**AC servo motor for a robot joint, 80 mm flange, with holding brake and absolute encoder**

**Who needs it**
- Robot builders need a direct-fit joint motor. It must hold its load when power fails and know its position at switch-on.

**Output and loads**
- 750 W, 2.39 N m at 3000 rpm, continuous in both directions; 4000 rpm maximum.
- 7.2 N m peak for 3 s.
- 390 N across the shaft at mid-length; 150 N along it, toward the motor.
- Holds at least 2.5 N m with power off.

**Joint interface**
- 80 mm square flange; pilot 70 mm, 3 mm high.
- Four 6 mm holes on a 90 mm circle. M5 screws with 10 mm washers go in from the motor side.
- Shaft 19 × 35 mm, 6 × 6 × 25 mm key, M6 end thread.

**Amplifier interface**
- 220 V three-phase; 4.6 A continuous, 14 A for 3 s.
- 24 V brake output, 0.6 A.
- RS-485 position line, 5 V supply and 3.6 V back-up cell. Whole turns are counted with the main supply off.

**Room and mass**
- At most 160 mm behind the mounting face, leads excluded.
- At most 90 mm across; on the outlet side, 70 mm from the axis, leads excluded.
- At most 3 kg.

**Environment and service**
- IP64, 40 °C air, mounted on a 250 × 250 × 6 mm aluminium plate.
- Any lead can be replaced without disturbing the rotor or the position zero.
- The brake can be replaced without removing the rotor.

**Volume and maker**
- 20,000 a year.
- A components maker with machining, moulding, presswork, winding and assembly lines. Its suppliers cover forging, electronics, castings, powder metal, cables, springs, extrusion, magnets, heat treatment and coatings.

The designer's answer:

## What the joint asks of the motor

Rated torque follows from the power: 750 W / 314 rad/s = 2.39 N m. The peak is three times that. The flange, shaft and amplifier are given, so my freedom lies in how I use the length behind the flange and how I get heat out of it.

The worst shaft load is 390 N at 17.5 mm in front of the mounting face. Brake and encoder must both be reachable with the rotor in place.

## Sharing out the length

From the front I stack a 14 mm flange, a 75 mm housing, an 11 mm rear shield, a 1.2 mm gasket gap and a 40.8 mm cover. That makes 142 mm.

| Choice | Taken | Alternative | Why it loses |
|---|---|---|---|
| Stator | twelve separate teeth, wound outside | one-piece ring, wound through its slots | 90 turns take 90 × 0.566² = 28.8 mm² of the 30 mm² inside each liner, which leaves no lane for a needle |
| Housing | extrusion | die casting | four 4.5 mm tie passages, 75 mm long, need core pins 17 diameters long |
| Brake | behind the rear bearing | between the bearings | changing it means taking off the shield and pulling the rear bearing, which leaves the rotor unsupported |
| Angle sensing | magnetic | optical | a light source and disc would sit beside the hot brake |

The housing's corners are cut back with 5.3 mm radii, practically concentric with the mounting holes. A 10 mm washer passes with about 0.3 mm to spare.

## Torque from a 35 mm stack

The stator has a 48.8 mm bore and is 35 mm long. Rated torque asks for a shear of 2.39 / (2π × 0.0244² × 0.035) = 18 kPa at the bore, which is reasonable for a potted motor without a fan.

Twelve slots and ten poles cog 60 times a turn, every 6 degrees. Two rows of magnets stand 3 degrees apart, half that period, so the main cogging cancels. The magnets are 3 mm thick in the middle. A 0.2 mm glass-fibre band leaves a 0.45 mm air gap. At 4000 rpm each 4.2 g magnet pulls outward with about 16 N. Ten in a row put about 7 MPa on the band, which glass fibre carries easily.

I estimate 34 V per 1000 rpm, so 136 V at top speed, well under 220 V. The estimated currents are 4.3 A at rated torque and 13.6 A at peak.

Each phase has two branches of two 0.81 ohm coils, so 0.81 ohm in all. At 4.6 A the cold copper loss is 3 × 4.6² × 0.81 = 51 W. The wire carries 2.3 A / 0.196 mm² = 11.7 A/mm², so the coils are potted to the housing.

The housing is shrunk onto the stator by 0.1 mm. An 80 K rise takes away about 0.07 mm. With 0.03 mm left and a wall of only 1.7 mm at the relieved corners, the grip is about 1.2 MPa. At a friction of 0.15 that holds some 57 N m, and the dowel is only meant to set the angle. But an H7 bore alone may come out 0.03 mm larger and leave no grip, so the limits of bore and ring must be reworked before release.

## Shaft, bearings and heat growth

The bearing centres are 69.5 mm apart and the load hangs 35 mm ahead of the front one. The front bearing carries 390 × 104.5 / 69.5 = 586 N and the rear 196 N. A 6204 is rated at about 12.7 kN, so the shaft diameter sets its size. Bending at the front bearing is 390 × 35 = 13.7 N m, or 17 MPa in the 20 mm shaft. The snap ring's 19 mm groove sees 16 MPa, or 64 MPa with a notch factor of 4; 42CrMo4 endures over 300 MPa.

The front bearing is located both ways. Its aluminium seat opens by about 0.04 mm over an 80 K rise, more than its 0.02 mm interference, so a retainer also clamps the ring. Thrust toward the motor runs through snap ring, bearing and retainer into four M3 screws, 38 N each.

The rear 6202 floats against a 100 N wave washer. An O-ring keeps its outer ring from creeping.

## Brake and angle sensor

A bought spring-applied brake, 58 × 21 mm, holds 3.2 N m and takes 0.45 A. Its disc slides on a square hub. The hub's key sees 3.2 / 0.006 = 533 N.

Behind it, a 10 mm magnet faces the sensor across 1.5 mm. A moulded carrier centres the board on the brake's bore. The back-up cell is there for a turn counter. That chip and the RS-485 driver are still to be chosen; the board is drawn with only the angle sensor and two sockets. Before release both must be on the board and stand its estimated 113 °C, and the count must be tested on the cell alone.

## Leads and seals

The phase leads plug in through a slot under the outlet box, and earth has its own screw there. The brake pair shares the encoder lead's jacket, outside the signal screen. Encoder cores loop round the carrier, with slack for the cover to come 60 mm off.

O-rings seal both spigots at 23% squeeze. Metal stops set both gaskets to 20%. A lip seal closes the shaft, and bought glands hold the leads. The rear runs hot, so these seals are FKM and silicone and the inner plugs are rated for 150 °C.

## Pieces, materials and processes

At 20,000 a year dies and moulds pay.

| Piece | Material | Process and its demand |
|---|---|---|
| Flange, shield, cover, outlet box | A380 | die cast; draft, cored walls, stock on machined faces |
| Housing | 6063-T6 | extruded, bored, milled; constant section |
| Tooth and rotor sheets | M270-35A, 0.35 mm | stamped; interlocked in the die |
| Shaft | 42CrMo4 | turned, knurled, milled, ground |
| Retainer | DC01 | stamped, zinc plated |
| Balance rings | brass C260 | blanked, reamed |
| Terminal pins | brass C260 | headed, knurled, tinned |
| Brake hub | sintered steel | pressed, sintered; bore ground |
| Magnet holder | brass C360 | turned, cross-tapped |
| Insulators, carrier | PBT-GF30, insulators V0 | injection moulded; draft |
| Gaskets | silicone | flat one die cut, shoe moulded |
| Boards | FR4 | etched; encoder board reflowed |
| Labels | PET | die cut |

Magnets, wire, slot paper, resin, bearings, brake, seals, glands, plugs and fasteners are bought.

## Building it and getting back in

1. Wind the teeth, close them into a ring, laser weld the joints and solder on the connection board.
2. Drop the ring into the housing at 150 °C and pot it.
3. Build and balance the rotor, then seat its front bearing in the warmed flange. The retainer screws stand outside the rotor, so a straight driver reaches them.
4. Guide the rotor into the stator, add the shield and pull up four M4 × 90 tie screws.
5. Fit the released brake, magnet, carrier and board, then plug in and close.

A power lead comes off with the outlet box. An encoder lead comes off with the cover, while magnet and board stay put. Unplugging it cuts off the back-up cell, though, and with one socket the whole turns would have to be set again. So the board has a second socket near its rim. The brake's 24 V plug hangs close by and would fit a 2-way one, so this has three ways, the middle one unconnected: its pins stand half a pitch off the brake plug's ways and keep it out. A 3.6 V service cell, packed with each spare lead, plugs in there first and feeds the turn counter until the new lead is in. Each cell needs a diode, so that neither charges the other; these aren't on the drawn board yet. Once that counter is chosen, a lead change must show that the count survives. The brake comes off after the board and its carrier, and the encoder then needs a new zero.

## Check against the brief

| Target | Verdict |
|---|---|
| 2.39 N m at 3000 rpm, 4000 rpm maximum, within 4.6 A | to be tested; estimate 4.3 A |
| 7.2 N m for 3 s, within 14 A | to be tested; estimate 13.6 A |
| Shaft loads | met; 586 N on a 12.7 kN bearing, 64 MPa at the groove for over 300, 38 N thrust a screw |
| Holding torque, brake current | met; 3.2 N m for 2.5, 0.45 A of 0.6 |
| Flange, shaft and screw access | met; drawn to the brief's sizes, 0.3 mm round each washer |
| Amplifier lines, turn count | missed; every line has its way in the plugs, but turn counter and RS-485 driver are still to be chosen |
| Length | met; 142 mm of 160 |
| Width; outlet height | met; 80.2 mm of 90 over labels; at most 59.8 mm of 70, if the power gland ends with a corner on top |
| Mass | met; about 2.65 kg of 3 by my sum of pieces |
| IP64 | to be tested |
| Continuous duty at 40 °C | to be tested; estimate 124 °C winding, 113 °C encoder board |
| Power lead and brake replacement | met; the lead unplugs under its box, and the brake's 24 mm bore passes the 23 mm hub |
| Encoder lead replacement | missed in part; rotor and angle within the turn stay, but the whole turns can't be kept until the turn counter is chosen |
| 20,000 a year | not shown; the processes suit it, but cycle times must be worked out, above all for 240,000 wound teeth |

Heat is the main weak spot. The angle sensor is rated for 125 °C, so in continuous duty it has the least margin. A 3 s peak adds roughly 25 K to a winding of class F, 155 °C, and so leaves only 6 K. If tests run hotter, the stack must grow, by up to about 10 mm: 18 mm of length is to spare, but the mass limit allows no more. I fit no winding sensor, so the amplifier must trip on overload, which the buyer has yet to confirm. Potting carries the heat but buries the connection board, which can only be changed with stator and housing.

design.py (build123d, millimetres) builds the pieces and their assembly, and ends with product, the parts list, where each made piece names the folder of its shop programs. Its other words: bodies: what moves as one, the first standing still; joins: how the copies of a body hold; joints: a tree, each at 0 in the pose drawn; flexible: thin and springy; cables: drawn only; order: each copy with the way it comes from, and how far; show: about six seconds of the product at work; part_of: the larger machine; yearly: how many are made in a year; spec: the ratings, loads, sizes and flows of such a product; drives: what moves each axis. Part 1 of 3:

FILE: design.py
"""AC servo motor, 80 mm flange: 750 W, 3000 rpm, 12 slots, 10 poles, holding brake, absolute magnetic encoder.

Pieces on the motor's axis are drawn with z toward the shaft's tip and y up; stations count from the mounting face.
A profile is a list of (radius, z), or (radius, z, corner radius).
"""
from math import cos, degrees, radians, sin, sqrt, tan

from build123d import *


# ---------------------------------------------------------------- frame
FRAME = 80
HALF = FRAME / 2
FLAT = 53                       # width of each side, between the relieved corners
RELIEF_R, LOBE_R = 5.3, 3       # each relief clears an M5 mounting screw with its 10 mm washer (ISO 7089)
STOCK = 0.6                     # left on the castings for machining
DRAFT_OUT, DRAFT_IN, CAST_R = 1.5, 3.5, 0.6
LEAD_IN = 0.5

# ---------------------------------------------------------------- stations
FLANGE_T, HOUSING_L, SHIELD_T, GASKET_GAP = 14, 75, 11, 1.2
BODY_L = 142
Z_HOUSING = -FLANGE_T
Z_SHIELD = Z_HOUSING - HOUSING_L
Z_COVER = Z_SHIELD - SHIELD_T - GASKET_GAP
Z_STACK, STACK_L = -35, 35
Z_STACK_END = Z_STACK - STACK_L
Z_FRONT_BEARING, Z_REAR_BEARING = -10.5, -81.5  # front faces
Z_BRAKE, BRAKE_L = -96, 21
Z_BRAKE_END = Z_BRAKE - BRAKE_L

# ---------------------------------------------------------------- front flange: the standard 80 frame face
FLANGE_R = 6.5
PILOT_D, PILOT_H = 70, 3
BOLT_CIRCLE, BOLT_HOLE = 90, 6
RECESS_D, RECESS_FLOOR, RECESS_R, SHAFT_HOLE = 40, -3, 1, 22
TIE_AT = (35.5, 22)             # the first of four tie screws, in a pinwheel
TIE_HOLE, TIE_POCKET, TIE_SEAT = 4.5, 9.6, -8
SEAL_D, SEAL_W, Z_SEAL = 30, 4, -4.5
SEAL_BOSS_D, SEAL_CORE = 34.4, -5.8             # cored out round the seal's seat
FRONT_BEARING = (20, 47, 14)    # 6204: bore, outside, width
REAR_BEARING = (15, 35, 11)     # 6202
FRONT_BOSS_D, BEARING_NIP = 53, 0.2             # the boss ends this short of the bearing, so that the retainer clamps even the narrowest ring
RETAINER_SIDE, RETAINER_BORE, RETAINER_T, RETAINER_R = 53, 41, 2.5, 5.6
RETAINER_CIRCLE, RETAINER_HOLE, RETAINER_SINK = 59, 3.4, 6.72                   # outside the rotor, where a straight driver passes
RETAINER_BOSS, RETAINER_THREAD_L, RETAINER_DRILL_L = 6.2, 6.5, 8.5
SPIGOT_L, SPIGOT_PLAY = 4.5, 0.03
O_CORD, O_GROOVE_W, O_GROOVE_DEPTH, O_GROOVE_AT = 1.5, 2, 1.15, 2
HOLLOW_R, RIB_T = 34.3, 3
LOBE_CORE, LOBE_CORE_D = 4.6, 5.6

# ---------------------------------------------------------------- housing
STATOR_D, REAR_BORE, EXTRUDED_BORE = 76, 75, 74
FLUTES, FLUTE_FROM, FLUTE_PITCH, FLUTE_R = 5, 15, 1.9, 0.55
SHRINK = 0.1                    # the stator is this much larger than its bore: 0.03 still at a rise of 80 K
SLOT_L, SLOT_W, Z_SLOT = 18, 5, -81.4               # way for the phase plug
STATOR_PIN, STATOR_PIN_HOLE, Z_STATOR_PIN = (2, 3), 2, -38      # an m6 dowel clocks the stator; it lies flush under the rating label
EARTH_AT = 10.7                 # the earth screw, off the middle under the outlet box, where the wall is 4 thick

# ---------------------------------------------------------------- rear shield and cover
REAR_BOSS_D, SHIELD_FLOOR, SHIELD_HOLE = 42, -5, 25
LIP_D, LIP_SEAT, BRAKE_D = 67, 1.5, 58
BRAKE_CIRCLE, TRIPOD = 52, 30   # three screws, the first at this angle
BOSS_D, BRAKE_PIN, BRAKE_PIN_AT = 7, (3, 8), (26, 0)        # the dowel clocks the brake
COVER_AT = (35, -21.5)          # the first of four cover screws
COVER_SQUARE, BARREL_D, BARREL_L, COVER_WALL = 11.75, 68, 28.75, 2.5
CAP_D = 47                      # the cap over the encoder
COVER_L = BODY_L + Z_COVER
COVER_SEAT, COVER_CORE, COVER_POCKET_AT = -4, -8.5, (34, 21.6)
Z_GLAND, GLAND_PAD, GLAND_PAD_D = -119, 37.5, 20
GASKET_T, GASKET_INSET, GASKET_BORE, GASKET_HOLE = 1.5, 0.3, 67.5, 3.4

# ---------------------------------------------------------------- outlet box, glands, labels
BOX_L, BOX_W, BOX_H, BOX_R, Z_BOX = 24, 31, 17.5, 2, -73.5
BOX_SCREWS, BOX_SEAT, BOX_SINK = (18, 25), 15.2, 6.6
BOX_WALL, BOX_FRONT, BOX_GAP, BOX_CORE_DRAFT = 1.7, 5.5, 1, 2.5
BOX_VAULT = 16                  # the room is only this wide where it rises between the sunk corners
BOX_AXIS = 9                    # the gland's axis over the box's underside
FOOT_W, FOOT_H = 1.5, 3.3
STUD_D, SHOE_T = 4.2, 1.25      # four studs stand on the housing, and so set the gasket's squeeze
BOX_ROOM, BOX_BAYS = (BOX_L - BOX_WALL - BOX_FRONT, BOX_SCREWS[1] - 6.4), (BOX_SCREWS[0] - 7.5, BOX_W - 2 * BOX_WALL)
POWER_THREAD, ENCODER_THREAD, GLAND_PITCH = 14, 12, 1.5
POWER_LEAD, ENCODER_LEAD = 8, 6.5
BRAKE_TAIL = 3.5
POWER_GLAND_H, ENCODER_GLAND_H, GLAND_THREAD_L, GLAND_LIP = 17.5, 18, 5.5, 1.4
LABEL_T = 0.1
CAUTION, Z_CAUTION = (50, 20.5), -14.5
STICKER_D, STICKER_AT = 13, (-18, -7.3)      # seals one tie screw
RATING, Z_RATING = (46, 24), -50

# ---------------------------------------------------------------- shaft
SHAFT_D, SHAFT_L = 19, 35
KEY = (6, 6, 25)                # DIN 6885 A
KEYWAY_DEPTH, KEYWAY_L = 3.5, 28
END_THREAD, END_DRILL, END_THREAD_L, END_DRILL_L, END_SINK = 6, 5, 12, 16, 7.2
SHAFT_ANGLE = -150
PRESS = 0.01                    # k5 journals; keyway, brake hub and front bearing seat are twice, core and balance rings six times as tight
COLLAR_D, CORE_SEAT, ABUTMENT_D, HUB_SEAT, TAIL_D = 25, 22, 19.5, 12, 8
Z_KNURL, KNURL_DEPTH = Z_STACK - 0.5, 0.2       # up to here the core's seat has a straight knurl, ground over its crests, which take up the punched bore's scatter
SLIP = 0.03
SHAFT_RING, HUB_RING = (19, 1.2), (11.5, 1)     # DIN 471 20 and 12: groove diameter, thickness
TAB_W, TAB_DEPTH = 3, 1.1
HUB_KEY, HUB_KEY_DEPTH = (4, 4, 8), 2.5         # DIN 6885 A
Z_HUB, HUB_L, HUB_AF, HUB_D = Z_BRAKE - 0.5, 9, 18, 23
HUB_LEAD, HUB_LAND, DISC_LEAD = 1, 0.15, 0.5                # lead-ins of hub and disc
Z_TAIL, Z_TAIL_END, TAIL_FLAT = -109.5, -125.3, 3.4

# ---------------------------------------------------------------- rotor
POLES, SKEW = 10, 3
CORE_D, MAGNET_T, MAGNET_EDGE, MAGNET_W = 41.5, 3, 2.2, 11.7
CORE_RIB, CORE_HOLE, CORE_HOLE_CIRCLE = (1, 0.6), 5, 31
ROTOR_D = CORE_D + 2 * MAGNET_T
BAND_T, BALANCE_T, GLUE = 0.2, 2, 0.03
CORE_LOCK_ANGLES, BALANCE_HOLE = (36, 144, 216, 324), 2.5       # the balance rings' holes take the last sheet's interlocks

# ---------------------------------------------------------------- stator
SLOTS, STATOR_BORE = 12, 48.8
LAM_T = 0.35
LAMS = round(STACK_L / LAM_T)
LOCK_D, LOCK_H = 1.2, 0.2       # interlocks: each sheet's half-sheared pegs are pressed into the next one's pits
TOOTH_W, TIP_W, TIP_BACK, YOKE_FACE = 6.8, 10.4, 25.4, 33.7
TOOTH_LOCKS, PILOT_AT, PILOT_HOLE = (28, 31.2), 35.2, 1.5
TONGUE_AT, TONGUE_R, NOTCH = 36.3, 0.8, (2.05, 1.1)     # the notch takes the winding fixture, and the stator pin
SEAM_R = 0.4                    # a groove along each joint keeps the weld's bead under the ring's outside
PAPER_T, PAPER_OVER, PAPER_GAP = 0.2, 1.8, 0.04         # slot liner: thickness, length past each end of the stack, play to the slot's middle
CAP_T, CAP_R, CHEEK_T, CHEEK_H, INNER_CHEEK_H, YOKE_FOOT = 2.4, 0.6, 0.95, 6.6, 5.6, 1.2
INNER_CHEEK, OUTER_CHEEK = 12.4, 16.6
COIL_FROM, COIL_TO, COIL_INSIDE = TIP_BACK + PAPER_T, YOKE_FACE - PAPER_T, TOOTH_W + 2 * PAPER_T
# 90 turns of 0.5 mm wire, 0.566 over its grade 2 enamel, in eight layers; the 30 mm2 inside a liner hold 95. 0.81 ohm a coil.
# With the magnets at 100 C: 34 V per 1000 rpm, 2.39 N m at 4.3 A, and 7.2 N m at 13.6 A with the iron's saturation.
TURNS, WIRE_D, WIRE_ROWS, COIL_BUILD = 90, 0.5, 13, 4.1
PIN_D, PIN_CIRCLE, PIN_BOSS, PIN_BOSS_H = 1, 70.6, 2.8, 4.6
PIN_SHANK, PIN_COLLAR, PIN_TAIL = 2.4, (1.6, 0.4), 3.8      # the shank is knurled, and the collar stops on the boss
PIN_WRAP = PIN_BOSS_H + PIN_COLLAR[1]
PIN_ANGLE = 360 / SLOTS / 4
PIN_AT = (PIN_CIRCLE / 2 * cos(radians(PIN_ANGLE)), PIN_CIRCLE / 2 * sin(radians(PIN_ANGLE)))
FOOT_END, GATE_POCKET = PIN_AT[0] + PIN_BOSS / 2 + 0.2, (0.5, 3)    # the gate is sunk in the insulator's foot, so that its vestige passes the stator pin
FIRST_TOOTH = -180              # seen from the rear; its notch takes the stator pin, which puts the phase socket under the outlet
TOOTH_ANGLES = [FIRST_TOOTH + 360 / SLOTS * k for k in range(SLOTS)]
BOARD_T, RING_BOARD_D, RING_BOARD_BORE, PIN_HOLE = 1.6, 74.4, 44.6, 1.2
BOARD_NOTCH_AT, BOARD_NOTCH_R = 38.5, 2         # the board passes the stator pin in one position only
PAD_ROW, PAD_PITCH, PAD_HOLE = 24.3, 5, 1.5
PHASE_SOCKET, PHASE_SOCKET_AT = (18.4, 10, 6.4), 22.8       # across, radial, high; where its closed end lies
PHASE_PLUG, PHASE_PLUG_AT, PHASE_LATCH = (14, 19.5, 3.8), 25.5, (1.3, 2)
RESIN_FRONT, RESIN_REAR = 7.4, 9.2              # beyond the stack

# ---------------------------------------------------------------- brake and encoder
BRAKE_BORE, BRAKE_MOUTH, BRAKE_PLATE, DISC_D, DISC_T, ARMATURE_T, BRAKE_GAP = 24, 28, 2, 45, 3, 3, 0.2
BRAKE_SLOT_L = 3.6              # the dowel's hole is long toward the rim: the rim centres the brake, and the dowel only clocks it
DISC_PLAY, BRAKE_SOCKET_AT = 0.15, (24.5, 2)    # play on each side of the released disc
HOLDER_D, HOLDER_L, HOLDER_BORE_L, HOLDER_SCREW_AT = 15, 10, 6, -3
SENSOR_MAGNET = (10, 2.5)
Z_HOLDER = Z_TAIL_END + HOLDER_BORE_L
SENSOR_H, SENSOR_GAP = 1.2, 1.5
Z_ENCODER = Z_HOLDER - HOLDER_L - SENSOR_GAP - SENSOR_H      # the board's parts side
POST_CIRCLE, POST_D, POST_HOLE, POST_H = 30, 5.4, 2.7, Z_BRAKE_END - Z_ENCODER
CARRIER_D, CARRIER_BORE, CARRIER_T, CARRIER_PLAY = 38, 20, 2, 0.3
CRUSH_RIBS, CRUSH_R, CRUSH = 6, 0.4, 0.03       # ribs on the carrier's pilot take up its play, and centre it
GUARD_D, GUARD_H = 25.2, 11.5   # a wall that keeps the cores off the turning holder
PEG_CIRCLE, PEG_D, PEG_POST, PEG_PLAY = 33, 2, 3.6, 0.05    # two pegs centre the board, and keep it from turning
KEY_PEG_D, KEY_PEG_L = 2.5, 3   # clocks the carrier on the brake
ENCODER_TURN = 240              # of carrier and board; the cores' service loop goes this far round them
ENCODER_BOARD_D, BOARD_FLAT = 38, 14.5          # the cores pass over the flat to the socket on the board's back
SOCKET_H, SOCKET_L, SOCKET_AT, WAYS, WAY_PITCH = 4.25, 4.1, 6, 7, 1.25      # side entry, to the sizes and land pattern of JST GH
INNER_PLUG_L = 7.1
SERVICE_AT = (8, -6)            # a 3-way socket near the board's rim, which the brake's 2-way plug can't enter: a service cell feeds the turn counter there while the lead is changed
LOOP_R, BRAKE_LOOP_R, Z_LOOP = 21.5, 24.5, -122.6
PHASE_CORE, BRAKE_CORE, SIGNAL_CORE = 1.7, 1, 0.8
LUG_T, LUG_L, LOCK_WASHER_T = 0.8, 10, 0.4
PLUG_L, PLUG_BOOT, PLUG_PITCH = 24, 12, 4.2


# ================================================================ helpers
def polar(r, angle):
    return r * cos(radians(angle)), r * sin(radians(angle))


def pinwheel(at):
    """Four places, a quarter turn apart."""
    x, y = at
    return [(x, y), (-y, x), (-x, -y), (y, -x)]


def tripod(circle):
    return [polar(circle / 2, TRIPOD + 120 * k) for k in range(3)]


TIES, COVER_SCREWS = pinwheel(TIE_AT), pinwheel(COVER_AT)
BOLTS = pinwheel(polar(BOLT_CIRCLE / 2, 45))
PINS = [polar(PIN_CIRCLE / 2, a + side * PIN_ANGLE) for a in TOOTH_ANGLES for side in (-1, 1)]
PADS = {"U": (0, PAD_ROW), "V": (PAD_PITCH, PAD_ROW), "W": (-PAD_PITCH, PAD_ROW)}
RETAINER_SCREWS = pinwheel((RETAINER_CIRCLE / 2, 0))
CORE_LOCKS = [polar(CORE_HOLE_CIRCLE / 2, a) for a in CORE_LOCK_ANGLES]
PEGS = [(side * PEG_CIRCLE / 2, 0) for side in (-1, 1)]


def outline(points, plane=Plane.XY):
    """A closed sketch through the points; a third number rounds that corner."""
    with BuildSketch(plane) as sketch:
        Polygon(*[p[:2] for p in points], align=None)
        for p in points:
            if len(p) == 3:
                fillet(sketch.vertices().sort_by_distance((*p[:2], 0))[0], p[2])
    return sketch.sketch


def section(profile):
    return outline(profile, Plane.XZ)


def frame_outline(z=0, inset=0):
    """The square with relieved corners that housing, shield, gasket and cover share."""
    with BuildSketch(Plane.XY.offset(z)) as sketch:
        Rectangle(FRAME - 2 * inset, FLAT - 2 * inset)
        Rectangle(FLAT - 2 * inset, FRAME - 2 * inset)
        fillet([v for v in sketch.vertices() if max(abs(v.X), abs(v.Y)) > HALF - inset - 0.1], LOBE_R - inset)
        fillet([v for v in sketch.vertices() if abs(abs(v.X) - abs(v.Y)) < 0.1], RELIEF_R + inset)
    return sketch.sketch


def drilled(d, top, depth):
    """The profile of a blind hole that goes down from top, with the drill's point."""
    return [(0, top), (d / 2, top), (d / 2, top - depth), (0, top - depth - 0.3 * d)]


def tapped_hole(d, drill, thread_l, drill_l):
    """The room of a blind tapped hole that goes down from z = 0."""
    with BuildPart() as hole:
        revolve(section(drilled(drill, 0, drill_l)), Axis.Z)
        Cylinder(d / 2, thread_l, align=(Align.CENTER, Align.CENTER, Align.MAX))
    return hole.part


# ================================================================ turned profiles
def spigot(bore, face, way):
    """From the joint face to the end of a spigot that enters the housing."""
    r, end = (bore - SPIGOT_PLAY) / 2, face + way * SPIGOT_L
    return [(r, face), (r, end - way * LEAD_IN), (r - LEAD_IN, end)]


def groove(r_from, r_to, z, width):
    return [(r_from, z + width / 2), (r_to, z + width / 2), (r_to, z - width / 2), (r_from, z - width / 2)]


SWING = 60      # clears the flange's corners
Z_RETAINER = Z_FRONT_BEARING - FRONT_BEARING[2]
Z_FRONT_BOSS, FRONT_SEAT = Z_RETAINER + BEARING_NIP, FRONT_BEARING[1] - 2 * PRESS       # N7
FLANGE_FACE = [(PILOT_D / 2 - 0.3, PILOT_H), (PILOT_D / 2, PILOT_H - 0.3), (PILOT_D / 2, 0), (SWING, 0)]
FLANGE_RECESS = [(RECESS_D / 2 + 0.3, PILOT_H), (RECESS_D / 2, PILOT_H - 0.3), (RECESS_D / 2, RECESS_FLOOR, RECESS_R), (SHAFT_HOLE / 2, RECESS_FLOOR), (SHAFT_HOLE / 2, Z_SEAL - 1)]
FLANGE_SPIGOT = spigot(STATOR_D, Z_HOUSING, -1)
FLANGE_BORE = [(FRONT_SEAT / 2 + LEAD_IN, Z_FRONT_BOSS), (FRONT_SEAT / 2, Z_FRONT_BOSS + LEAD_IN), (FRONT_SEAT / 2, Z_FRONT_BEARING),
               (FRONT_BEARING[1] / 2 - 3, Z_FRONT_BEARING), (FRONT_BEARING[1] / 2 - 3, Z_SEAL - SEAL_W),
               (SEAL_D / 2 + LEAD_IN, Z_SEAL - SEAL_W), (SEAL_D / 2, Z_SEAL - SEAL_W + LEAD_IN), (SEAL_D / 2, Z_SEAL), (SHAFT_HOLE / 2 - 1, Z_SEAL)]
FLANGE_O_GROOVE = groove(STATOR_D / 2 + 1, STATOR_D / 2 - O_GROOVE_DEPTH, Z_HOUSING - O_GROOVE_AT, O_GROOVE_W)

HOUSING_STEP = Z_STACK_END - Z_HOUSING
HOUSING_BORE = [(STATOR_D / 2 + LEAD_IN, 0), (STATOR_D / 2, -LEAD_IN), (STATOR_D / 2, HOUSING_STEP), (REAR_BORE / 2, HOUSING_STEP),
                (REAR_BORE / 2, LEAD_IN - HOUSING_L), (REAR_BORE / 2 + LEAD_IN, -HOUSING_L)]
HOUSING_RELIEF = groove(EXTRUDED_BORE / 2 - 1, STATOR_D / 2 + 0.15, HOUSING_STEP + 0.5, 1)      # lets the stator's sharp edge down onto its shoulder

REAR_BOSS_H, BRAKE_FLOOR = Z_REAR_BEARING + 1 - Z_SHIELD, Z_BRAKE - Z_SHIELD
SHIELD_SPIGOT = spigot(REAR_BORE, 0, 1)
SHIELD_BORE = [(REAR_BEARING[1] / 2 + LEAD_IN, REAR_BOSS_H), (REAR_BEARING[1] / 2 + 0.01, REAR_BOSS_H - LEAD_IN), (REAR_BEARING[1] / 2 + 0.01, SHIELD_FLOOR),
               (SHIELD_HOLE / 2, SHIELD_FLOOR), (SHIELD_HOLE / 2, BRAKE_FLOOR - 1.5)]
SHIELD_O_GROOVE = groove(REAR_BORE / 2 + 1, REAR_BORE / 2 - O_GROOVE_DEPTH, O_GROOVE_AT, O_GROOVE_W)
Z_CREEP_RING = Z_REAR_BEARING - REAR_BEARING[2] / 2     # an O-ring keeps the floating outer ring from creeping round
SHIELD_CREEP_GROOVE = groove(REAR_BEARING[1] / 2 - 1, REAR_BEARING[1] / 2 + O_GROOVE_DEPTH + 0.05, Z_CREEP_RING - Z_SHIELD, O_GROOVE_W)
SHIELD_BACK = [(LIP_D / 2 + 0.3, -SHIELD_T), (LIP_D / 2, 0.3 - SHIELD_T), (LIP_D / 2, LIP_SEAT - SHIELD_T), (BRAKE_D / 2 + 0.3, LIP_SEAT - SHIELD_T),
               (BRAKE_D / 2, LIP_SEAT - SHIELD_T + 0.3), (BRAKE_D / 2, BRAKE_FLOOR), (SHIELD_HOLE / 2 - 1, BRAKE_FLOOR)]

LIP_L, LIP_R = GASKET_GAP + LIP_SEAT, (LIP_D - 0.1) / 2     # the lip bottoms in the shield, and so sets the gasket's squeeze
COVER_LIP = [(LIP_R - LEAD_IN, LIP_L), (LIP_R, LIP_L - LEAD_IN), (LIP_R, 0), (SWING, 0)]

Z_COLLAR, Z_CORE_SEAT, Z_ABUTMENT = Z_RETAINER, Z_STACK + BALANCE_T, Z_STACK_END - BALANCE_T - 1
FRONT_JOURNAL, REAR_JOURNAL, CORE_JOURNAL = FRONT_BEARING[0] + PRESS, REAR_BEARING[0] + PRESS, CORE_SEAT + 6 * PRESS
SHAFT_FRONT = [(SHAFT_D / 2 - 1, SHAFT_L), (SHAFT_D / 2, SHAFT_L - 1), (SHAFT_D / 2, 0.5), (FRONT_JOURNAL / 2, -0.5), (FRONT_JOURNAL / 2, Z_COLLAR),
               (COLLAR_D / 2 - 0.3, Z_COLLAR), (COLLAR_D / 2, Z_COLLAR - 0.3), (COLLAR_D / 2, Z_CORE_SEAT)]
SHAFT_STEPS = [(TAIL_D - SLIP, Z_TAIL_END), (HUB_SEAT + 2 * PRESS, Z_TAIL), (REAR_JOURNAL, Z_HUB), (ABUTMENT_D, Z_REAR_BEARING), (CORE_JOURNAL, Z_ABUTMENT)]
SHAFT_REAR = [p for (d, z), (_, z_next) in zip(SHAFT_STEPS, SHAFT_STEPS[1:] + [(0, Z_CORE_SEAT)])
              for p in ((d / 2 - LEAD_IN, z), (d / 2, z + LEAD_IN), (d / 2, z_next))]
SHAFT_RING_GROOVE = groove(COLLAR_D / 2, SHAFT_RING[0] / 2, Z_FRONT_BEARING + (SHAFT_RING[1] + 0.1) / 2, SHAFT_RING[1] + 0.1)
HUB_RING_GROOVE = groove(HUB_SEAT / 2 + 1, HUB_RING[0] / 2, Z_HUB - HUB_L - (HUB_RING[1] + 0.1) / 2, HUB_RING[1] + 0.1)


# ================================================================ front flange
def flange_casting():
    rear, boss_end, rim_end = Z_HOUSING - STOCK, Z_FRONT_BOSS - STOCK, Z_HOUSING - SPIGOT_L - STOCK
    seat, web, inner = FRONT_BEARING[1] / 2, -2, PILOT_D / 2 + 3
    with BuildPart() as casting:
        with BuildSketch(Plane.XY.offset(rear)):
            RectangleRounded(FRAME, FRAME, FLANGE_R)
        extrude(amount=FLANGE_T + 2 * STOCK, taper=DRAFT_OUT - 0.2)
        Cylinder(PILOT_D / 2 + 2, 2 * FRAME, mode=Mode.SUBTRACT)
        # pilot, spigot and bearing boss, with a ring-shaped hollow between them
        revolve(section([(RECESS_D / 2 - 0.3, PILOT_H + STOCK), (PILOT_D / 2 + 0.4, PILOT_H + STOCK), (PILOT_D / 2 + 0.6, STOCK, CAST_R), (inner, STOCK), (inner, rear + 1),
                         (STATOR_D / 2 + 1.5, rear + 1), (STATOR_D / 2 + 1.5, rear), (STATOR_D / 2 + 0.6, rear, CAST_R), (STATOR_D / 2 + 0.3, rim_end),
                         (HOLLOW_R + 0.9, rim_end), (HOLLOW_R, web, 3), (FRONT_BOSS_D / 2 + 1, web, 1.5), (FRONT_BOSS_D / 2, boss_end), (seat - 0.25, boss_end),
                         (seat - 0.95, Z_FRONT_BEARING - STOCK, CAST_R), (seat - 3.2, Z_FRONT_BEARING - STOCK), (seat - 3.6, SEAL_CORE, 0.8),
                         (SEAL_BOSS_D / 2 + 0.25, SEAL_CORE, 0.8), (SEAL_BOSS_D / 2, Z_SEAL - SEAL_W - STOCK),
                         (SEAL_D / 2 - 0.3, Z_SEAL - SEAL_W - STOCK), (SEAL_D / 2 - 0.7, Z_SEAL - STOCK, CAST_R), (SHAFT_HOLE / 2 - 0.4, Z_SEAL - STOCK),
                         (SHAFT_HOLE / 2 - 0.7, RECESS_FLOOR + STOCK), (RECESS_D / 2 - 0.75, RECESS_FLOOR + STOCK, CAST_R)]), Axis.Z)
        with BuildSketch(Plane.XY.offset(web + 0.5)):       # ribs
            with PolarLocations(HOLLOW_R - 3.3, 4, 45):
                Rectangle(10, RIB_T)
        extrude(amount=-11, taper=DRAFT_IN)
        fillet(casting.edges(Select.NEW), CAST_R)
        with BuildSketch(Plane.XY.offset(boss_end)):        # bosses for the retainer's screws, each tied to the rim by a rib
            with PolarLocations(RETAINER_CIRCLE / 2, 4):
                Circle(RETAINER_BOSS / 2)
                Rectangle((RETAINER_CIRCLE - FRONT_BOSS_D) / 2 + 1, 1.5 * RIB_T, align=(Align.MAX, Align.CENTER))
        extrude(amount=web + 0.5 - boss_end, taper=-2.2)
        with BuildSketch(Plane.XY.offset(web + 0.5)):
            with PolarLocations(HOLLOW_R - 0.5, 4):
                Rectangle(6, RIB_T + 2)
        extrude(amount=rim_end - web + 1, taper=DRAFT_IN)
        with BuildSketch(Plane.XY.offset(TIE_SEAT)):        # open pockets for the tie screws' heads
            with PolarLocations(0, 4), Locations((TIE_AT[0] + TIE_POCKET / 2, TIE_AT[1])):
                SlotCenterToCenter(TIE_POCKET, TIE_POCKET)
        extrude(amount=STOCK - TIE_SEAT + 0.5, taper=-DRAFT_IN, mode=Mode.SUBTRACT)
        with Locations(*[(x, y, rear) for x, y in BOLTS]):  # cored leads for the drill
            Cone(BOLT_HOLE / 2 - 0.95, BOLT_HOLE / 2 - 0.25, FLANGE_T + 2 * STOCK, align=(Align.CENTER, Align.CENTER, Align.MIN), mode=Mode.SUBTRACT)
        with BuildSketch(Plane.XY.offset(rear)):            # the other four lobes are cored from behind
            with Locations(*[(x, -y) for x, y in TIES]):
                Circle(LOBE_CORE_D / 2 - 0.3)
        extrude(amount=FLANGE_T - 1.5, taper=DRAFT_IN, mode=Mode.SUBTRACT)
    return casting.part


def make_front_flange():
    with BuildPart() as flange:
        add(flange_casting())
        revolve(section([(0, Z_SEAL - 1), *FLANGE_RECESS[::-1], *FLANGE_FACE, (SWING, PILOT_H + 2), (0, PILOT_H + 2)]), Axis.Z, mode=Mode.SUBTRACT)
        spigot_end, between = FLANGE_SPIGOT[-1][1], HOLLOW_R - 0.5
        revolve(section([(SWING, Z_HOUSING), *FLANGE_SPIGOT, (between, spigot_end), (between, Z_FRONT_BOSS), *FLANGE_BORE,
                         (0, Z_SEAL), (0, Z_FRONT_BOSS - 2), (SWING, Z_FRONT_BOSS - 2)]), Axis.Z, mode=Mode.SUBTRACT)
        revolve(section(FLANGE_O_GROOVE), Axis.Z, mode=Mode.SUBTRACT)
        with Locations(*[Pos(x, y, Z_FRONT_BOSS) * Rot(180, 0, 0) for x, y in RETAINER_SCREWS]):
            add(tapped_hole(3, 2.5, RETAINER_THREAD_L, RETAINER_DRILL_L), mode=Mode.SUBTRACT)
        with Locations(*BOLTS):
            Hole(BOLT_HOLE / 2)
        with Locations(*TIES):
            Hole(TIE_HOLE / 2)
    return flange.part


def retainer_outline():
    with BuildSketch() as plate:
        RectangleRounded(RETAINER_SIDE, RETAINER_SIDE, RETAINER_R, rotation=45)
    return plate.sketch


def make_bearing_retainer():
    """Clamps the front bearing's outer ring against the flange's shoulder. z = 0 lies on the ring."""
    with BuildPart() as retainer:
        extrude(retainer_outline(), RETAINER_T)
        Hole(RETAINER_BORE / 2)
        with Locations(*[(x, y, RETAINER_T) for x, y in RETAINER_SCREWS]):
            CounterSinkHole(RETAINER_HOLE / 2, RETAINER_SINK / 2, counter_sink_angle=90)
    return retainer.part


# ================================================================ housing
def housing_section():
    """The extruded profile: tie screw passages, and two bands of fine grooves on each side."""
    with BuildSketch() as profile:
        add(frame_outline())
        Circle(EXTRUDED_BORE / 2, mode=Mode.SUBTRACT)
        with Locations(*TIES):
            Circle(TIE_HOLE / 2, mode=Mode.SUBTRACT)
        with Locations(*[(side * HALF, way * (FLUTE_FROM + k * FLUTE_PITCH)) for side in (-1, 1) for way in (-1, 1) for k in range(FLUTES)]):
            Circle(FLUTE_R, mode=Mode.SUBTRACT)
    return profile.sketch


BOX_HOLES = [(side * BOX_SCREWS[1] / 2, Z_BOX + way * BOX_SCREWS[0] / 2 - Z_HOUSING) for side in (-1, 1) for way in (-1, 1)]     # x, z


def make_housing():
    top = Plane((0, HALF, 0), x_dir=(1, 0, 0), z_dir=(0, 1, 0))
    with BuildPart() as housing:
        extrude(housing_section(), -HOUSING_L)
        revolve(section([(0, 0), *HOUSING_BORE, (0, -HOUSING_L)]), Axis.Z, mode=Mode.SUBTRACT)
        revolve(section(HOUSING_RELIEF), Axis.Z, mode=Mode.SUBTRACT)
        with BuildSketch(top):
            with Locations((0, Z_HOUSING - Z_SLOT)):
                SlotOverall(SLOT_L, SLOT_W)
            with Locations(*[(x, -z) for x, z in BOX_HOLES]):
                Circle(2.5 / 2)
            with Locations((EARTH_AT, Z_HOUSING - Z_BOX)):
                Circle(3 / 2)
        extrude(amount=-10, mode=Mode.SUBTRACT)
        with BuildSketch(Plane((HALF, 0, Z_STATOR_PIN - Z_HOUSING), z_dir=(1, 0, 0))):
            Circle(STATOR_PIN_HOLE / 2)
        extrude(amount=-STATOR_PIN[1], mode=Mode.SUBTRACT)
    return housing.part


# ================================================================ rear shield
def shield_casting():
    rear, seat = -SHIELD_T - STOCK, REAR_BEARING[1] / 2
    with BuildPart() as casting:
        extrude(frame_outline(STOCK), -SHIELD_T - 2 * STOCK, taper=DRAFT_OUT)
        Cylinder(PILOT_D / 2 + 2, 2 * FRAME, mode=Mode.SUBTRACT)
        # spigot, web and bearing boss; on the back the seats of cover and brake
        revolve(section([(seat - 0.25, REAR_BOSS_H + STOCK), (REAR_BOSS_D / 2, REAR_BOSS_H + STOCK), (REAR_BOSS_D / 2 + 0.7, SHIELD_FLOOR + 0.5, 1.5),
                         (HOLLOW_R, SHIELD_FLOOR + 0.5, 2), (HOLLOW_R + 0.6, SPIGOT_L + STOCK), (REAR_BORE / 2 + 0.3, SPIGOT_L + STOCK),
                         (REAR_BORE / 2 + 0.6, STOCK, CAST_R), (REAR_BORE / 2 + 1.5, STOCK), (REAR_BORE / 2 + 1.5, rear), (LIP_D / 2 - 0.4, rear),
                         (LIP_D / 2 - 0.7, rear + LIP_SEAT, CAST_R), (BRAKE_D / 2 - 0.4, rear + LIP_SEAT), (BRAKE_D / 2 - 0.7, BRAKE_FLOOR - STOCK, CAST_R),
                         (SHIELD_HOLE / 2 - 0.8, BRAKE_FLOOR - STOCK), (SHIELD_HOLE / 2 - 0.4, SHIELD_FLOOR + STOCK), (seat - 0.9, SHIELD_FLOOR + STOCK, CAST_R)]), Axis.Z)
        # the lobes are cored out behind each thread
        for places, face, depth in ((COVER_SCREWS, STOCK + CAST_R, -LOBE_CORE - CAST_R), (TIES, rear, LOBE_CORE)):
            with BuildSketch(Plane.XY.offset(face)):
                with Locations(*places):
                    Circle(LOBE_CORE_D / 2)
            extrude(amount=depth, taper=DRAFT_IN + 1.5, mode=Mode.SUBTRACT)
        with BuildSketch(Plane.XY.offset(SHIELD_FLOOR)):    # ribs
            with PolarLocations(28, 3, TRIPOD):
                Rectangle(16, RIB_T)
            with PolarLocations(28, 2):
                Rectangle(16, RIB_T)
        extrude(amount=-SHIELD_FLOOR - 1, taper=DRAFT_IN + 1)
        fillet(casting.edges(Select.NEW), CAST_R)
        with BuildSketch(Plane.XY.offset(SHIELD_FLOOR)):    # bosses for the brake's screws and dowel
            with Locations(*tripod(BRAKE_CIRCLE), BRAKE_PIN_AT):
                Circle(BOSS_D / 2 + 0.4)
        extrude(amount=-SHIELD_FLOOR, taper=DRAFT_IN + 1)
    return casting.part


def make_rear_shield():
    with BuildPart() as shield:
        add(shield_casting())
        between, far = HOLLOW_R - 6, -SHIELD_T - 2
        revolve(section([(SWING, 0), *SHIELD_SPIGOT, (between, SPIGOT_L), (between, REAR_BOSS_H), *SHIELD_BORE,
                         (0, SHIELD_BORE[-1][1]), (0, REAR_BOSS_H + 2), (SWING, REAR_BOSS_H + 2)]), Axis.Z, mode=Mode.SUBTRACT)
        revolve(section([(SWING, -SHIELD_T), *SHIELD_BACK, (0, SHIELD_BACK[-1][1]), (0, far), (SWING, far)]), Axis.Z, mode=Mode.SUBTRACT)
        revolve(section(SHIELD_O_GROOVE), Axis.Z, mode=Mode.SUBTRACT)
        revolve(section(SHIELD_CREEP_GROOVE), Axis.Z, mode=Mode.SUBTRACT)
        with Locations(*TIES):
            Hole(4 / 2)
        with Locations(*COVER_SCREWS, *tripod(BRAKE_CIRCLE)):
            Hole(3 / 2)
        with Locations(BRAKE_PIN_AT):
            Hole((BRAKE_PIN[0] - PRESS) / 2)
    return shield.part


def make_cover_gasket():
    with BuildPart() as gasket:
        with BuildSketch():
            add(frame_outline(inset=GASKET_INSET))
            Circle(GASKET_BORE / 2, mode=Mode.SUBTRACT)
            with Locations(*COVER_SCREWS):
                Circle(GASKET_HOLE / 2, mode=Mode.SUBTRACT)
        extrude(amount=GASKET_T)
    return gasket.part


# ================================================================ encoder cover
COVER_GLAND = Z_GLAND - Z_COVER


def cover_casting():
    barrel, cap, room = BARREL_D / 2, CAP_D / 2, BRAKE_D / 2 + 1.5
    with BuildPart() as casting:
        extrude(frame_outline(STOCK), -COVER_SQUARE - STOCK, taper=DRAFT_OUT)
        revolve(section([(0, LIP_L + STOCK), (LIP_R + 0.4, LIP_L + STOCK), (LIP_R + 0.6, STOCK, CAST_R), (barrel + 1.5, STOCK), (barrel + 1.5, -COVER_SQUARE), (barrel, -COVER_SQUARE, CAST_R),
                         (barrel - 0.4, -BARREL_L, 2), (cap + 0.3, -BARREL_L, 1), (cap, -COVER_L, 2), (0, -COVER_L)]), Axis.Z)
        # pad for the gland
        with BuildSketch(Plane.XY.offset(1 - COVER_SQUARE)):
            with Locations((0, GLAND_PAD + STOCK)):
                RectangleRounded(GLAND_PAD_D - 1, 12, 2.5, align=(Align.CENTER, Align.MAX))
        extrude(amount=COVER_GLAND - GLAND_PAD_D / 2 + COVER_SQUARE, taper=DRAFT_OUT)
        revolve(section([(0, LIP_L + 1), (room + 1, LIP_L + 1), (room, COVER_WALL - BARREL_L, 1), (cap - COVER_WALL + 0.4, COVER_WALL - BARREL_L, 2),
                         (cap - COVER_WALL - 0.2, COVER_WALL - COVER_L, 1), (0, COVER_WALL - COVER_L)]), Axis.Z, mode=Mode.SUBTRACT)
        # sunk seats for the cover's screws, and cored pockets in the other four lobes
        with Locations(*[(x, y, COVER_SEAT) for x, y in COVER_SCREWS]):
            Cone(3.35, 2.85, COVER_SQUARE + COVER_SEAT, align=(Align.CENTER, Align.CENTER, Align.MAX), mode=Mode.SUBTRACT)
        with Locations(*[(x, y, STOCK) for x, y in pinwheel(COVER_POCKET_AT)]):
            Cone(2.6, 3.2, STOCK - COVER_CORE, align=(Align.CENTER, Align.CENTER, Align.MAX), mode=Mode.SUBTRACT)
        for angle in (0, 90, 180, 270):                     # each side is cored from the gasket's face, less deep under the gland
            with BuildSketch(Plane.XY.offset(STOCK)):
                with PolarLocations(HALF - 3.8, 1, angle):
                    SlotOverall(FLAT - 21, 3, rotation=90)
            extrude(amount=-LOBE_CORE if angle == 90 else COVER_CORE - STOCK, taper=DRAFT_IN + 0.5, mode=Mode.SUBTRACT)
            fillet(casting.edges(Select.LAST).group_by(Axis.Z)[0], CAST_R)
    return casting.part


def make_encoder_cover():
    pad = Plane((0, GLAND_PAD, COVER_GLAND), x_dir=(1, 0, 0), z_dir=(0, 1, 0))
    with BuildPart() as cover:
        add(cover_casting())
        revolve(section([(0, LIP_L), *COVER_LIP, (SWING, LIP_L + 2), (0, LIP_L + 2)]), Axis.Z, mode=Mode.SUBTRACT)
        with BuildSketch(pad):
            Circle(GLAND_PAD_D / 2 + 2)
        extrude(amount=HALF - GLAND_PAD + 1, mode=Mode.SUBTRACT)
        with BuildSketch(pad):
            Circle(ENCODER_THREAD / 2)
        extrude(amount=-10, mode=Mode.SUBTRACT)
        with Locations(*COVER_SCREWS):
            Hole(3.4 / 2)
    return cover.part


# ================================================================ outlet box: x toward the shaft's tip, z up
def box_casting():
    with BuildPart() as casting:
        with BuildSketch():
            with Locations((STOCK / 2, 0)):
                RectangleRounded(BOX_L + STOCK, BOX_W, BOX_R)
        extrude(amount=BOX_H, taper=DRAFT_OUT - 0.3)
        fillet(casting.edges().group_by(Axis.Z)[-1], 0.8)
        with BuildSketch():
            with GridLocations(*BOX_SCREWS, 2, 2):
                Circle(STUD_D / 2)
        extrude(amount=-BOX_GAP, taper=DRAFT_IN)
        with BuildSketch(Plane.XY.offset(BOX_SEAT)):        # sunk corners for the screws' heads
            with GridLocations(BOX_SCREWS[0] + BOX_SINK, BOX_SCREWS[1] + BOX_SINK, 2, 2):
                RectangleRounded(2 * BOX_SINK, 2 * BOX_SINK, BOX_SINK / 2 - 0.3)
        extrude(amount=BOX_H - BOX_SEAT + 1, taper=-2 * DRAFT_IN, mode=Mode.SUBTRACT)
        with BuildSketch():                                 # cored out between the screws
            RectangleRounded(*BOX_BAYS, 2.5)
        extrude(amount=BOX_SEAT, taper=BOX_CORE_DRAFT, mode=Mode.SUBTRACT)
        fillet(casting.edges(Select.LAST).group_by(Axis.Z)[-1], CAST_R)
        for width, outside in ((BOX_ROOM[1], BOX_SEAT), (BOX_VAULT, BOX_H)):
            with BuildPart(mode=Mode.SUBTRACT) as room:     # room for the cores, a wall below the screws' seats and the roof
                with BuildSketch():
                    with Locations(((BOX_WALL - BOX_FRONT) / 2, 0)):
                        RectangleRounded(BOX_ROOM[0], width, 1.5)
                extrude(amount=outside - BOX_WALL, taper=BOX_CORE_DRAFT)
                fillet(room.edges().group_by(Axis.Z)[-1], CAST_R)
    return casting.part


def make_outlet_box():
    front = Plane((BOX_L / 2, 0, BOX_AXIS), x_dir=(0, 1, 0), z_dir=(1, 0, 0))
    with BuildPart() as box:
        add(box_casting())
        split(bisect_by=front, keep=Keep.BOTTOM)
        with BuildSketch(front):
            Circle(POWER_THREAD / 2)
        extrude(amount=-BOX_FRONT - 2, mode=Mode.SUBTRACT)
        with GridLocations(*BOX_SCREWS, 2, 2):
            Hole(POST_HOLE / 2)
    return box.part


def make_outlet_gasket():
    """A rubber shoe: its floor is squeezed by a fifth, and its rim wraps the box's foot. Phase plug and earth lug stand in its window."""
    with BuildPart() as gasket:
        with BuildSketch():
            with Locations((STOCK / 2, 0)):
                RectangleRounded(BOX_L + STOCK + 2 * FOOT_W, BOX_W + 2 * FOOT_W, BOX_R + FOOT_W)
        extrude(amount=FOOT_H, taper=10)
        with BuildSketch(Plane.XY.offset(SHOE_T)):
            with Locations((STOCK / 2, 0)):
                RectangleRounded(BOX_L + STOCK, BOX_W, BOX_R)
        extrude(amount=FOOT_H, mode=Mode.SUBTRACT)
        with BuildSketch():
            RectangleRounded(*BOX_BAYS, 2.5)
            with Locations(((BOX_WALL - BOX_FRONT) / 2, 0)):
                RectangleRounded(*BOX_ROOM, 1.5)
            with GridLocations(*BOX_SCREWS, 2, 2):
                Circle(STUD_D / 2)
            with Locations((BOX_L / 2, 0)):                 # clears the gland
                Rectangle(5, POWER_THREAD + 2, align=(Align.MIN, Align.CENTER))
        extrude(amount=FOOT_H, mode=Mode.SUBTRACT)
    return gasket.part


# ================================================================ labels, left blank
def make_caution_label():
    length, width = CAUTION
    with BuildPart() as label:
        with BuildSketch():
            with Locations((-length / 2, 0)):
                SlotOverall(length, width)
            RectangleRounded(length / 2, width, 0.8, align=(Align.MAX, Align.CENTER))
        extrude(amount=LABEL_T)
    return label.part


def make_test_sticker():
    with BuildPart() as sticker:
        Cylinder(STICKER_D / 2, LABEL_T, align=(Align.CENTER, Align.CENTER, Align.MIN))
    return sticker.part


def make_rating_label():
    with BuildPart() as label:
        with BuildSketch():
            RectangleRounded(*RATING, 2)
        extrude(amount=LABEL_T)
    return label.part


# ================================================================ shaft and rotor
# Slots along the shaft's +y side: width, floor, and the two ends of the cutter's path
KEYWAY = (KEY[0] - 2 * PRESS, SHAFT_D / 2 - KEYWAY_DEPTH, SHAFT_L + KEY[0], SHAFT_L - KEYWAY_L + KEY[0] / 2)       # P9
TAB_SLOT = (TAB_W, CORE_SEAT / 2 - TAB_DEPTH, Z_ABUTMENT - TAB_W, Z_STACK + 0.25)
HUB_KEYWAY = (HUB_KEY[0] - 2 * PRESS, HUB_SEAT / 2 - HUB_KEY_DEPTH, Z_HUB - HUB_L / 2 + (HUB_KEY[2] - HUB_KEY[0]) / 2, Z_HUB - HUB_L / 2 - (HUB_KEY[2] - HUB_KEY[0]) / 2)


def make_shaft():
    """The knurled seat is drawn plain, at its crests"""
    with BuildPart() as shaft:
        revolve(section([(0, SHAFT_L), *SHAFT_FRONT, *SHAFT_REAR[::-1], (0, Z_TAIL_END)]), Axis.Z)
        revolve(section(SHAFT_RING_GROOVE), Axis.Z, mode=Mode.SUBTRACT)
        revolve(section(HUB_RING_GROOVE), Axis.Z, mode=Mode.SUBTRACT)
        revolve(section(drilled(END_DRILL, SHAFT_L, END_DRILL_L)), Axis.Z, mode=Mode.SUBTRACT)
        with Locations((0, 0, SHAFT_L)):
            CounterSinkHole(END_THREAD / 2, END_SINK / 2, END_THREAD_L, 90)
        for width, floor, start, end in (KEYWAY, TAB_SLOT, HUB_KEYWAY):
            with BuildSketch(Plane((0, floor, (start + end) / 2), x_dir=(0, 0, 1), z_dir=(0, 1, 0))):
                SlotCenterToCenter(abs(start - end), width)
            extrude(amount=COLLAR_D, mode=Mode.SUBTRACT)
        with Locations((0, TAIL_FLAT, Z_TAIL_END)):         # flat for the holder's set screw
            Box(TAIL_D, TAIL_D, HOLDER_BORE_L, align=(Align.CENTER, Align.MIN, Align.MIN), mode=Mode.SUBTRACT)
    return shaft.part


POLE_ANGLES = [90 + SKEW / 2 + 360 / POLES * k for k in range(POLES)]


def rotor_outline():
    """The tab stands half the skew off a pole, so that a pack turned over gives the second row."""
    with BuildSketch() as plate:
        Circle(CORE_D / 2)
        with PolarLocations(CORE_D / 2, POLES, POLE_ANGLES[0] + 180 / POLES):
            RectangleRounded(2 * CORE_RIB[1], CORE_RIB[0], 0.25)
        with PolarLocations(CORE_HOLE_CIRCLE / 2, POLES, POLE_ANGLES[0]):
            Circle(CORE_HOLE / 2, mode=Mode.SUBTRACT)
        Circle(CORE_SEAT / 2, mode=Mode.SUBTRACT)
        with Locations((0, CORE_SEAT / 2)):
            RectangleRounded(TAB_W - 0.05, 2 * (TAB_DEPTH - 0.1), 0.25)
    return plate.sketch


def lamination(plate, locks):
    """One sheet of a pack, with a pit below and a peg above at each interlock."""
    with BuildPart() as sheet:
        extrude(plate, LAM_T)
        with Locations(*locks):
            Cylinder(LOCK_D / 2, LOCK_H, align=(Align.CENTER, Align.CENTER, Align.MIN), mode=Mode.SUBTRACT)
            with Locations((0, 0, LAM_T)):
                Cylinder((LOCK_D + PRESS) / 2, LOCK_H, align=(Align.CENTER, Align.CENTER, Align.MIN))
    return sheet.part


def make_rotor_lamination():
    return lamination(rotor_outline(), CORE_LOCKS)


def make_magnet():
    seat, side = CORE_D / 2 + GLUE, MAGNET_W / 2
    foot = sqrt(seat ** 2 - side ** 2)
    with BuildPart() as magnet:
        with BuildSketch():
            with BuildLine():
                ThreePointArc((foot, -side), (seat, 0), (foot, side))
                Line((foot, side), (foot + MAGNET_EDGE, side))
                ThreePointArc((foot + MAGNET_EDGE, side), (ROTOR_D / 2, 0), (foot + MAGNET_EDGE, -side))
                Line((foot + MAGNET_EDGE, -side), (foot, -side))
            make_face()
        extrude(amount=STACK_L / 2)
    return magnet.part


def ring(outside, inside, height):
    with BuildPart() as part:
        with BuildSketch():
            Circle(outside / 2)
            Circle(inside / 2, mode=Mode.SUBTRACT)
        extrude(amount=height)
    return part.part


def make_balance_ring():
    with BuildPart() as balance:
        add(ring(ROTOR_D, CORE_SEAT, BALANCE_T))
        with Locations(*CORE_LOCKS):
            Hole(BALANCE_HOLE / 2)
    return balance.part


def make_magnet_band():
    return ring(ROTOR_D + 2 * BAND_T, ROTOR_D, STACK_L + 2 * BALANCE_T)


def hub_outline(play=0):
    """A square with turned corners, one corner toward the key."""
    with BuildSketch() as sketch:
        Rectangle(HUB_AF + play, HUB_AF + play, rotation=45)
        Circle((HUB_D + play) / 2, mode=Mode.INTERSECT)
    return sketch.sketch


def hub_bore(stock=0):
    with BuildSketch() as sketch:
        Circle(HUB_SEAT / 2 - stock)
        Rectangle(HUB_KEY[0], HUB_SEAT / 2 + 1.8, align=(Align.CENTER, Align.MIN))
    return sketch.sketch


def hub_blank(stock=0):
    """Both ends are alike: a 30 degree lead-in outside, behind the punch's land, and a chamfer in the bore."""
    with BuildPart() as hub:
        extrude(hub_outline(), HUB_L / 2 - HUB_LEAD)
        extrude(Plane.XY.offset(HUB_L / 2 - HUB_LEAD) * hub_outline(-2 * HUB_LAND), HUB_LEAD, taper=30)
        extrude(hub_bore(stock), HUB_L, mode=Mode.SUBTRACT)
        with Locations((0, 0, HUB_L / 2)):
            Cone(HUB_SEAT / 2 + 0.05, HUB_SEAT / 2 + 0.35, LEAD_IN, align=(Align.CENTER, Align.CENTER, Align.MAX), mode=Mode.SUBTRACT)
        mirror(about=Plane.XY)
    return hub.part


def make_brake_hub():
    """z = 0 lies in its middle."""
    return hub_blank()


MAGNET_POCKET = SENSOR_MAGNET[0] + 0.05


def make_magnet_holder():
    r = HOLDER_D / 2
    with BuildPart() as holder:
        revolve(section([(0, -HOLDER_BORE_L), (TAIL_D / 2, -HOLDER_BORE_L), (TAIL_D / 2, -0.3), (TAIL_D / 2 + 0.3, 0), (r - 0.3, 0), (r, -0.3),
                         (r, 0.3 - HOLDER_L), (r - 0.3, -HOLDER_L), (MAGNET_POCKET / 2, -HOLDER_L), (MAGNET_POCKET / 2, SENSOR_MAGNET[1] - HOLDER_L),
                         (0, SENSOR_MAGNET[1] - HOLDER_L)]), Axis.Z)
        with BuildSketch(Plane((0, 0, HOLDER_SCREW_AT), z_dir=(0, 1, 0))):
            Circle(3 / 2)
        extrude(amount=r, mode=Mode.SUBTRACT)
    return holder.part


# ================================================================ stator: a tooth lies along +x, and +z is the rear
SECTOR = tan(radians(180 / SLOTS))      # half a tooth's pitch, as a slope

def tooth_outline():
    """Neighbours butt on their whole joint, so that the housing's grip closes the ring."""
    half, far = 180 / SLOTS, STATOR_D / 2 + 1
    upper = [(STATOR_BORE / 2 - 2, TIP_W / 2), (TIP_BACK, TIP_W / 2, 0.3), (TIP_BACK, TOOTH_W / 2, 0.3), (YOKE_FACE, TOOTH_W / 2, 0.3),
             (YOKE_FACE, YOKE_FACE * SECTOR), (far, far * SECTOR)]
    with BuildSketch() as plate:
        add(outline(upper + [(p[0], -p[1], *p[2:]) for p in upper[::-1]]))
        Circle((STATOR_D + SHRINK) / 2, mode=Mode.INTERSECT)
        Circle(STATOR_BORE / 2, mode=Mode.SUBTRACT)
        with Locations(polar(TONGUE_AT, half)):
            Circle(TONGUE_R)
        with Locations(polar(TONGUE_AT, -half)):
            Circle(TONGUE_R + PRESS, mode=Mode.SUBTRACT)
        with Locations(*[polar(STATOR_D / 2, side * half) for side in (-1, 1)]):
            Circle(SEAM_R, mode=Mode.SUBTRACT)
        with Locations((STATOR_D / 2, 0)):
            RectangleRounded(2 * NOTCH[1], NOTCH[0], 0.2, mode=Mode.SUBTRACT)
        with Locations((PILOT_AT, 0)):
            Circle(PILOT_HOLE / 2, mode=Mode.SUBTRACT)
    return plate.sketch


def make_tooth_lamination():
    return lamination(tooth_outline(), [(x, 0) for x in TOOTH_LOCKS])


def make_insulator():
    """Caps one end of a tooth between the slot liners' ends; its peg enters the pilot hole. z = 0 lies on the stack."""
    flank, yoke_cheek = TOOTH_W / 2, YOKE_FACE + CHEEK_T / 2
    pins = [(PIN_AT[0], side * PIN_AT[1]) for side in (-1, 1)]
    with BuildPart() as insulator:
        extrude(outline([(-flank, 0), (flank, 0), (flank - 0.03, CAP_T, CAP_R), (0.03 - flank, CAP_T, CAP_R)], Plane.YZ.offset(TIP_BACK - CHEEK_T / 2)),
                YOKE_FACE - TIP_BACK + CHEEK_T, dir=(1, 0, 0))
        for x, width, high in ((TIP_BACK - CHEEK_T / 2, INNER_CHEEK, INNER_CHEEK_H), (yoke_cheek, OUTER_CHEEK, CHEEK_H)):
            with BuildSketch():                             # cheeks
                with Locations((x, 0)):
                    Rectangle(CHEEK_T, width)
            extrude(amount=high, taper=0.6)
        with BuildSketch():                                 # cored out, which also clears the interlocks
            with Locations(((TIP_BACK + YOKE_FACE) / 2, 0)):
                RectangleRounded(YOKE_FACE - TIP_BACK - 0.4, TOOTH_W - 2.2, 0.5)
        extrude(amount=CAP_T - 1.1, taper=2, mode=Mode.SUBTRACT)
        with BuildSketch():                                 # foot on the yoke
            with Locations((yoke_cheek, 0)):
                Rectangle(FOOT_END - yoke_cheek, INNER_CHEEK + 0.4, align=(Align.MIN, Align.CENTER))
            with Locations((FOOT_END, 0)):
                RectangleRounded(2 * GATE_POCKET[0], GATE_POCKET[1], 0.3, mode=Mode.SUBTRACT)
        extrude(amount=YOKE_FOOT)
        with BuildSketch():
            with Locations((PILOT_AT, 0)):
                Circle(PILOT_HOLE / 2 - SLIP)
        extrude(amount=-PILOT_HOLE, taper=2)
        with BuildSketch():
            with Locations(*pins):
                Circle(PIN_BOSS / 2 + 0.05)
            Rectangle(2 * YOKE_FACE + 0.4, OUTER_CHEEK, mode=Mode.SUBTRACT)
        extrude(amount=PIN_BOSS_H, taper=0.6)
        with BuildSketch(Plane.XY.offset(PIN_BOSS_H)):      # notches for the wire's ends
            with Locations(*[(yoke_cheek, y) for _, y in pins]):
                Rectangle(2 * CHEEK_T, PIN_D + 2 * WIRE_D + 0.3)
        extrude(amount=CHEEK_H, mode=Mode.SUBTRACT)
        with BuildSketch(Plane.XY.offset(PIN_BOSS_H - PIN_SHANK - 0.2)):
            with Locations(*pins):
                Circle((PIN_D - PRESS) / 2)
        extrude(amount=CHEEK_H, mode=Mode.SUBTRACT)
    return insulator.part


def half_slot(inset, gap, corner=()):
    """One coil side's share of the slot, less inset all round and gap toward the slot's middle: the wedge, cut off at the coil's build."""
    tip, yoke, flank, top = TIP_BACK + inset, YOKE_FACE - inset, TOOTH_W / 2 + inset, COIL_INSIDE / 2 + COIL_BUILD + PAPER_T - inset
    return [(tip, flank, *corner), (yoke, flank, *corner), (yoke, top), ((top + gap) / SECTOR, top), (tip, tip * SECTOR - gap)]


COIL_GAP, LINER_L = PAPER_GAP + PAPER_T, STACK_L + 2 * PAPER_OVER


def make_slot_liner():
    """Lines tooth, tip and yoke in one length. Its two flaps fold over the wound coil and lap, and so part it from the next phase; drawn as one wall"""
    with BuildPart() as liner:
        extrude(outline(half_slot(0, PAPER_GAP, (0.3,))), LINER_L / 2, both=True)
        extrude(outline(half_slot(PAPER_T, COIL_GAP)), LINER_L, both=True, mode=Mode.SUBTRACT)
    return liner.part


def coil_outline(x, less=0):
    """The outside of the winding at x: it fills its liner."""
    build = min(x * SECTOR - COIL_GAP - COIL_INSIDE / 2, COIL_BUILD) - less
    with BuildSketch(Plane.YZ.offset(x)) as sketch:
        RectangleRounded(COIL_INSIDE + 2 * build, STACK_L + 2 * (CAP_T + build), CAP_R + build)
    return sketch.sketch


def make_coil():
    step = (COIL_TO - COIL_FROM) / WIRE_ROWS / 2
    ends = [(side * PIN_AT[1], STACK_L / 2 + PIN_WRAP + WIRE_D) for side in (-1, 1)]
    with BuildPart() as coil:
        loft([coil_outline(COIL_FROM + k * step, 0 if k % 2 else WIRE_D / 3) for k in range(2 * WIRE_ROWS + 1)], ruled=True)
        with BuildSketch(Plane.YZ.offset(COIL_FROM - 1)):
            RectangleRounded(COIL_INSIDE, STACK_L + 2 * CAP_T, CAP_R)
        extrude(amount=COIL_TO - COIL_FROM + 2, mode=Mode.SUBTRACT)
        with BuildSketch(Plane.YZ.offset(COIL_TO - 0.7)):   # start and end, each wrapped round its pin
            with Locations(*ends):
                Circle(WIRE_D / 2)
        extrude(amount=PIN_AT[0] - PIN_D / 2 - WIRE_D / 2 - COIL_TO + 0.7)
        with BuildSketch(Plane.XY.offset(STACK_L / 2 + PIN_WRAP)):
            with Locations(*[(PIN_AT[0], y) for y, _ in ends]):
                Circle(PIN_D / 2 + WIRE_D)
                Circle(PIN_D / 2, mode=Mode.SUBTRACT)
        extrude(amount=2 * WIRE_D)
    return coil.part


def pin_profile():
    """z = 0 lies under the collar."""
    r, (collar, thickness) = PIN_D / 2, PIN_COLLAR
    end = thickness + PIN_TAIL
    return [(0, -PIN_SHANK), (r - 0.15, -PIN_SHANK), (r, 0.25 - PIN_SHANK), (r, 0), (collar / 2, 0), (collar / 2, thickness), (r, thickness), (r, end - 0.25), (r - 0.15, end), (0, end)]


def make_terminal_pin():
    with BuildPart() as pin:
        revolve(section(pin_profile()), Axis.Z)
    return pin.part


def make_connection_board():
    with BuildPart() as board:
        add(ring(RING_BOARD_D, RING_BOARD_BORE, BOARD_T))
        with Locations(*PINS):
            Hole(PIN_HOLE / 2)
        with Locations(*PADS.values()):
            Hole(PAD_HOLE / 2)
        with Locations(polar(BOARD_NOTCH_AT, FIRST_TOOTH)):
            Hole(BOARD_NOTCH_R)
    return board.part


PHASE_AXIS = Z_STACK_END - CHEEK_H - BOARD_T - Z_SLOT       # the plug's middle over the connection board


def phase_plug_outline(play=0):
    """With the latch on one side, which also keys it."""
    width, _, thickness = PHASE_PLUG
    with BuildSketch(Plane((0, 0, 0), x_dir=(1, 0, 0), z_dir=(0, 1, 0))) as sketch:
        RectangleRounded(width + play, thickness + play, 0.5)
        with Locations((width / 2, 0)):
            Rectangle(2 * PHASE_LATCH[0] + play, PHASE_LATCH[1] + play)
    return sketch.sketch


def make_phase_socket():
    """A right-angle header that stands on the connection board, its mouth toward the outlet."""
    width, length, high = PHASE_SOCKET
    with BuildPart() as socket:
        with Locations((0, PHASE_SOCKET_AT)):
            Box(width, length, high, align=(Align.CENTER, Align.MIN, Align.MIN))
        extrude(Pos(0, PHASE_PLUG_AT, PHASE_AXIS) * phase_plug_outline(-2 * PRESS), length, mode=Mode.SUBTRACT)
        chamfer(socket.faces().sort_by(Axis.Y)[-1].inner_wires()[0].edges(), 0.3)
        with Locations(*PADS.values()):
            Cylinder(PAD_HOLE / 2 - 0.1, BOARD_T + 0.6, align=(Align.CENTER, Align.CENTER, Align.MAX))
    return socket.part
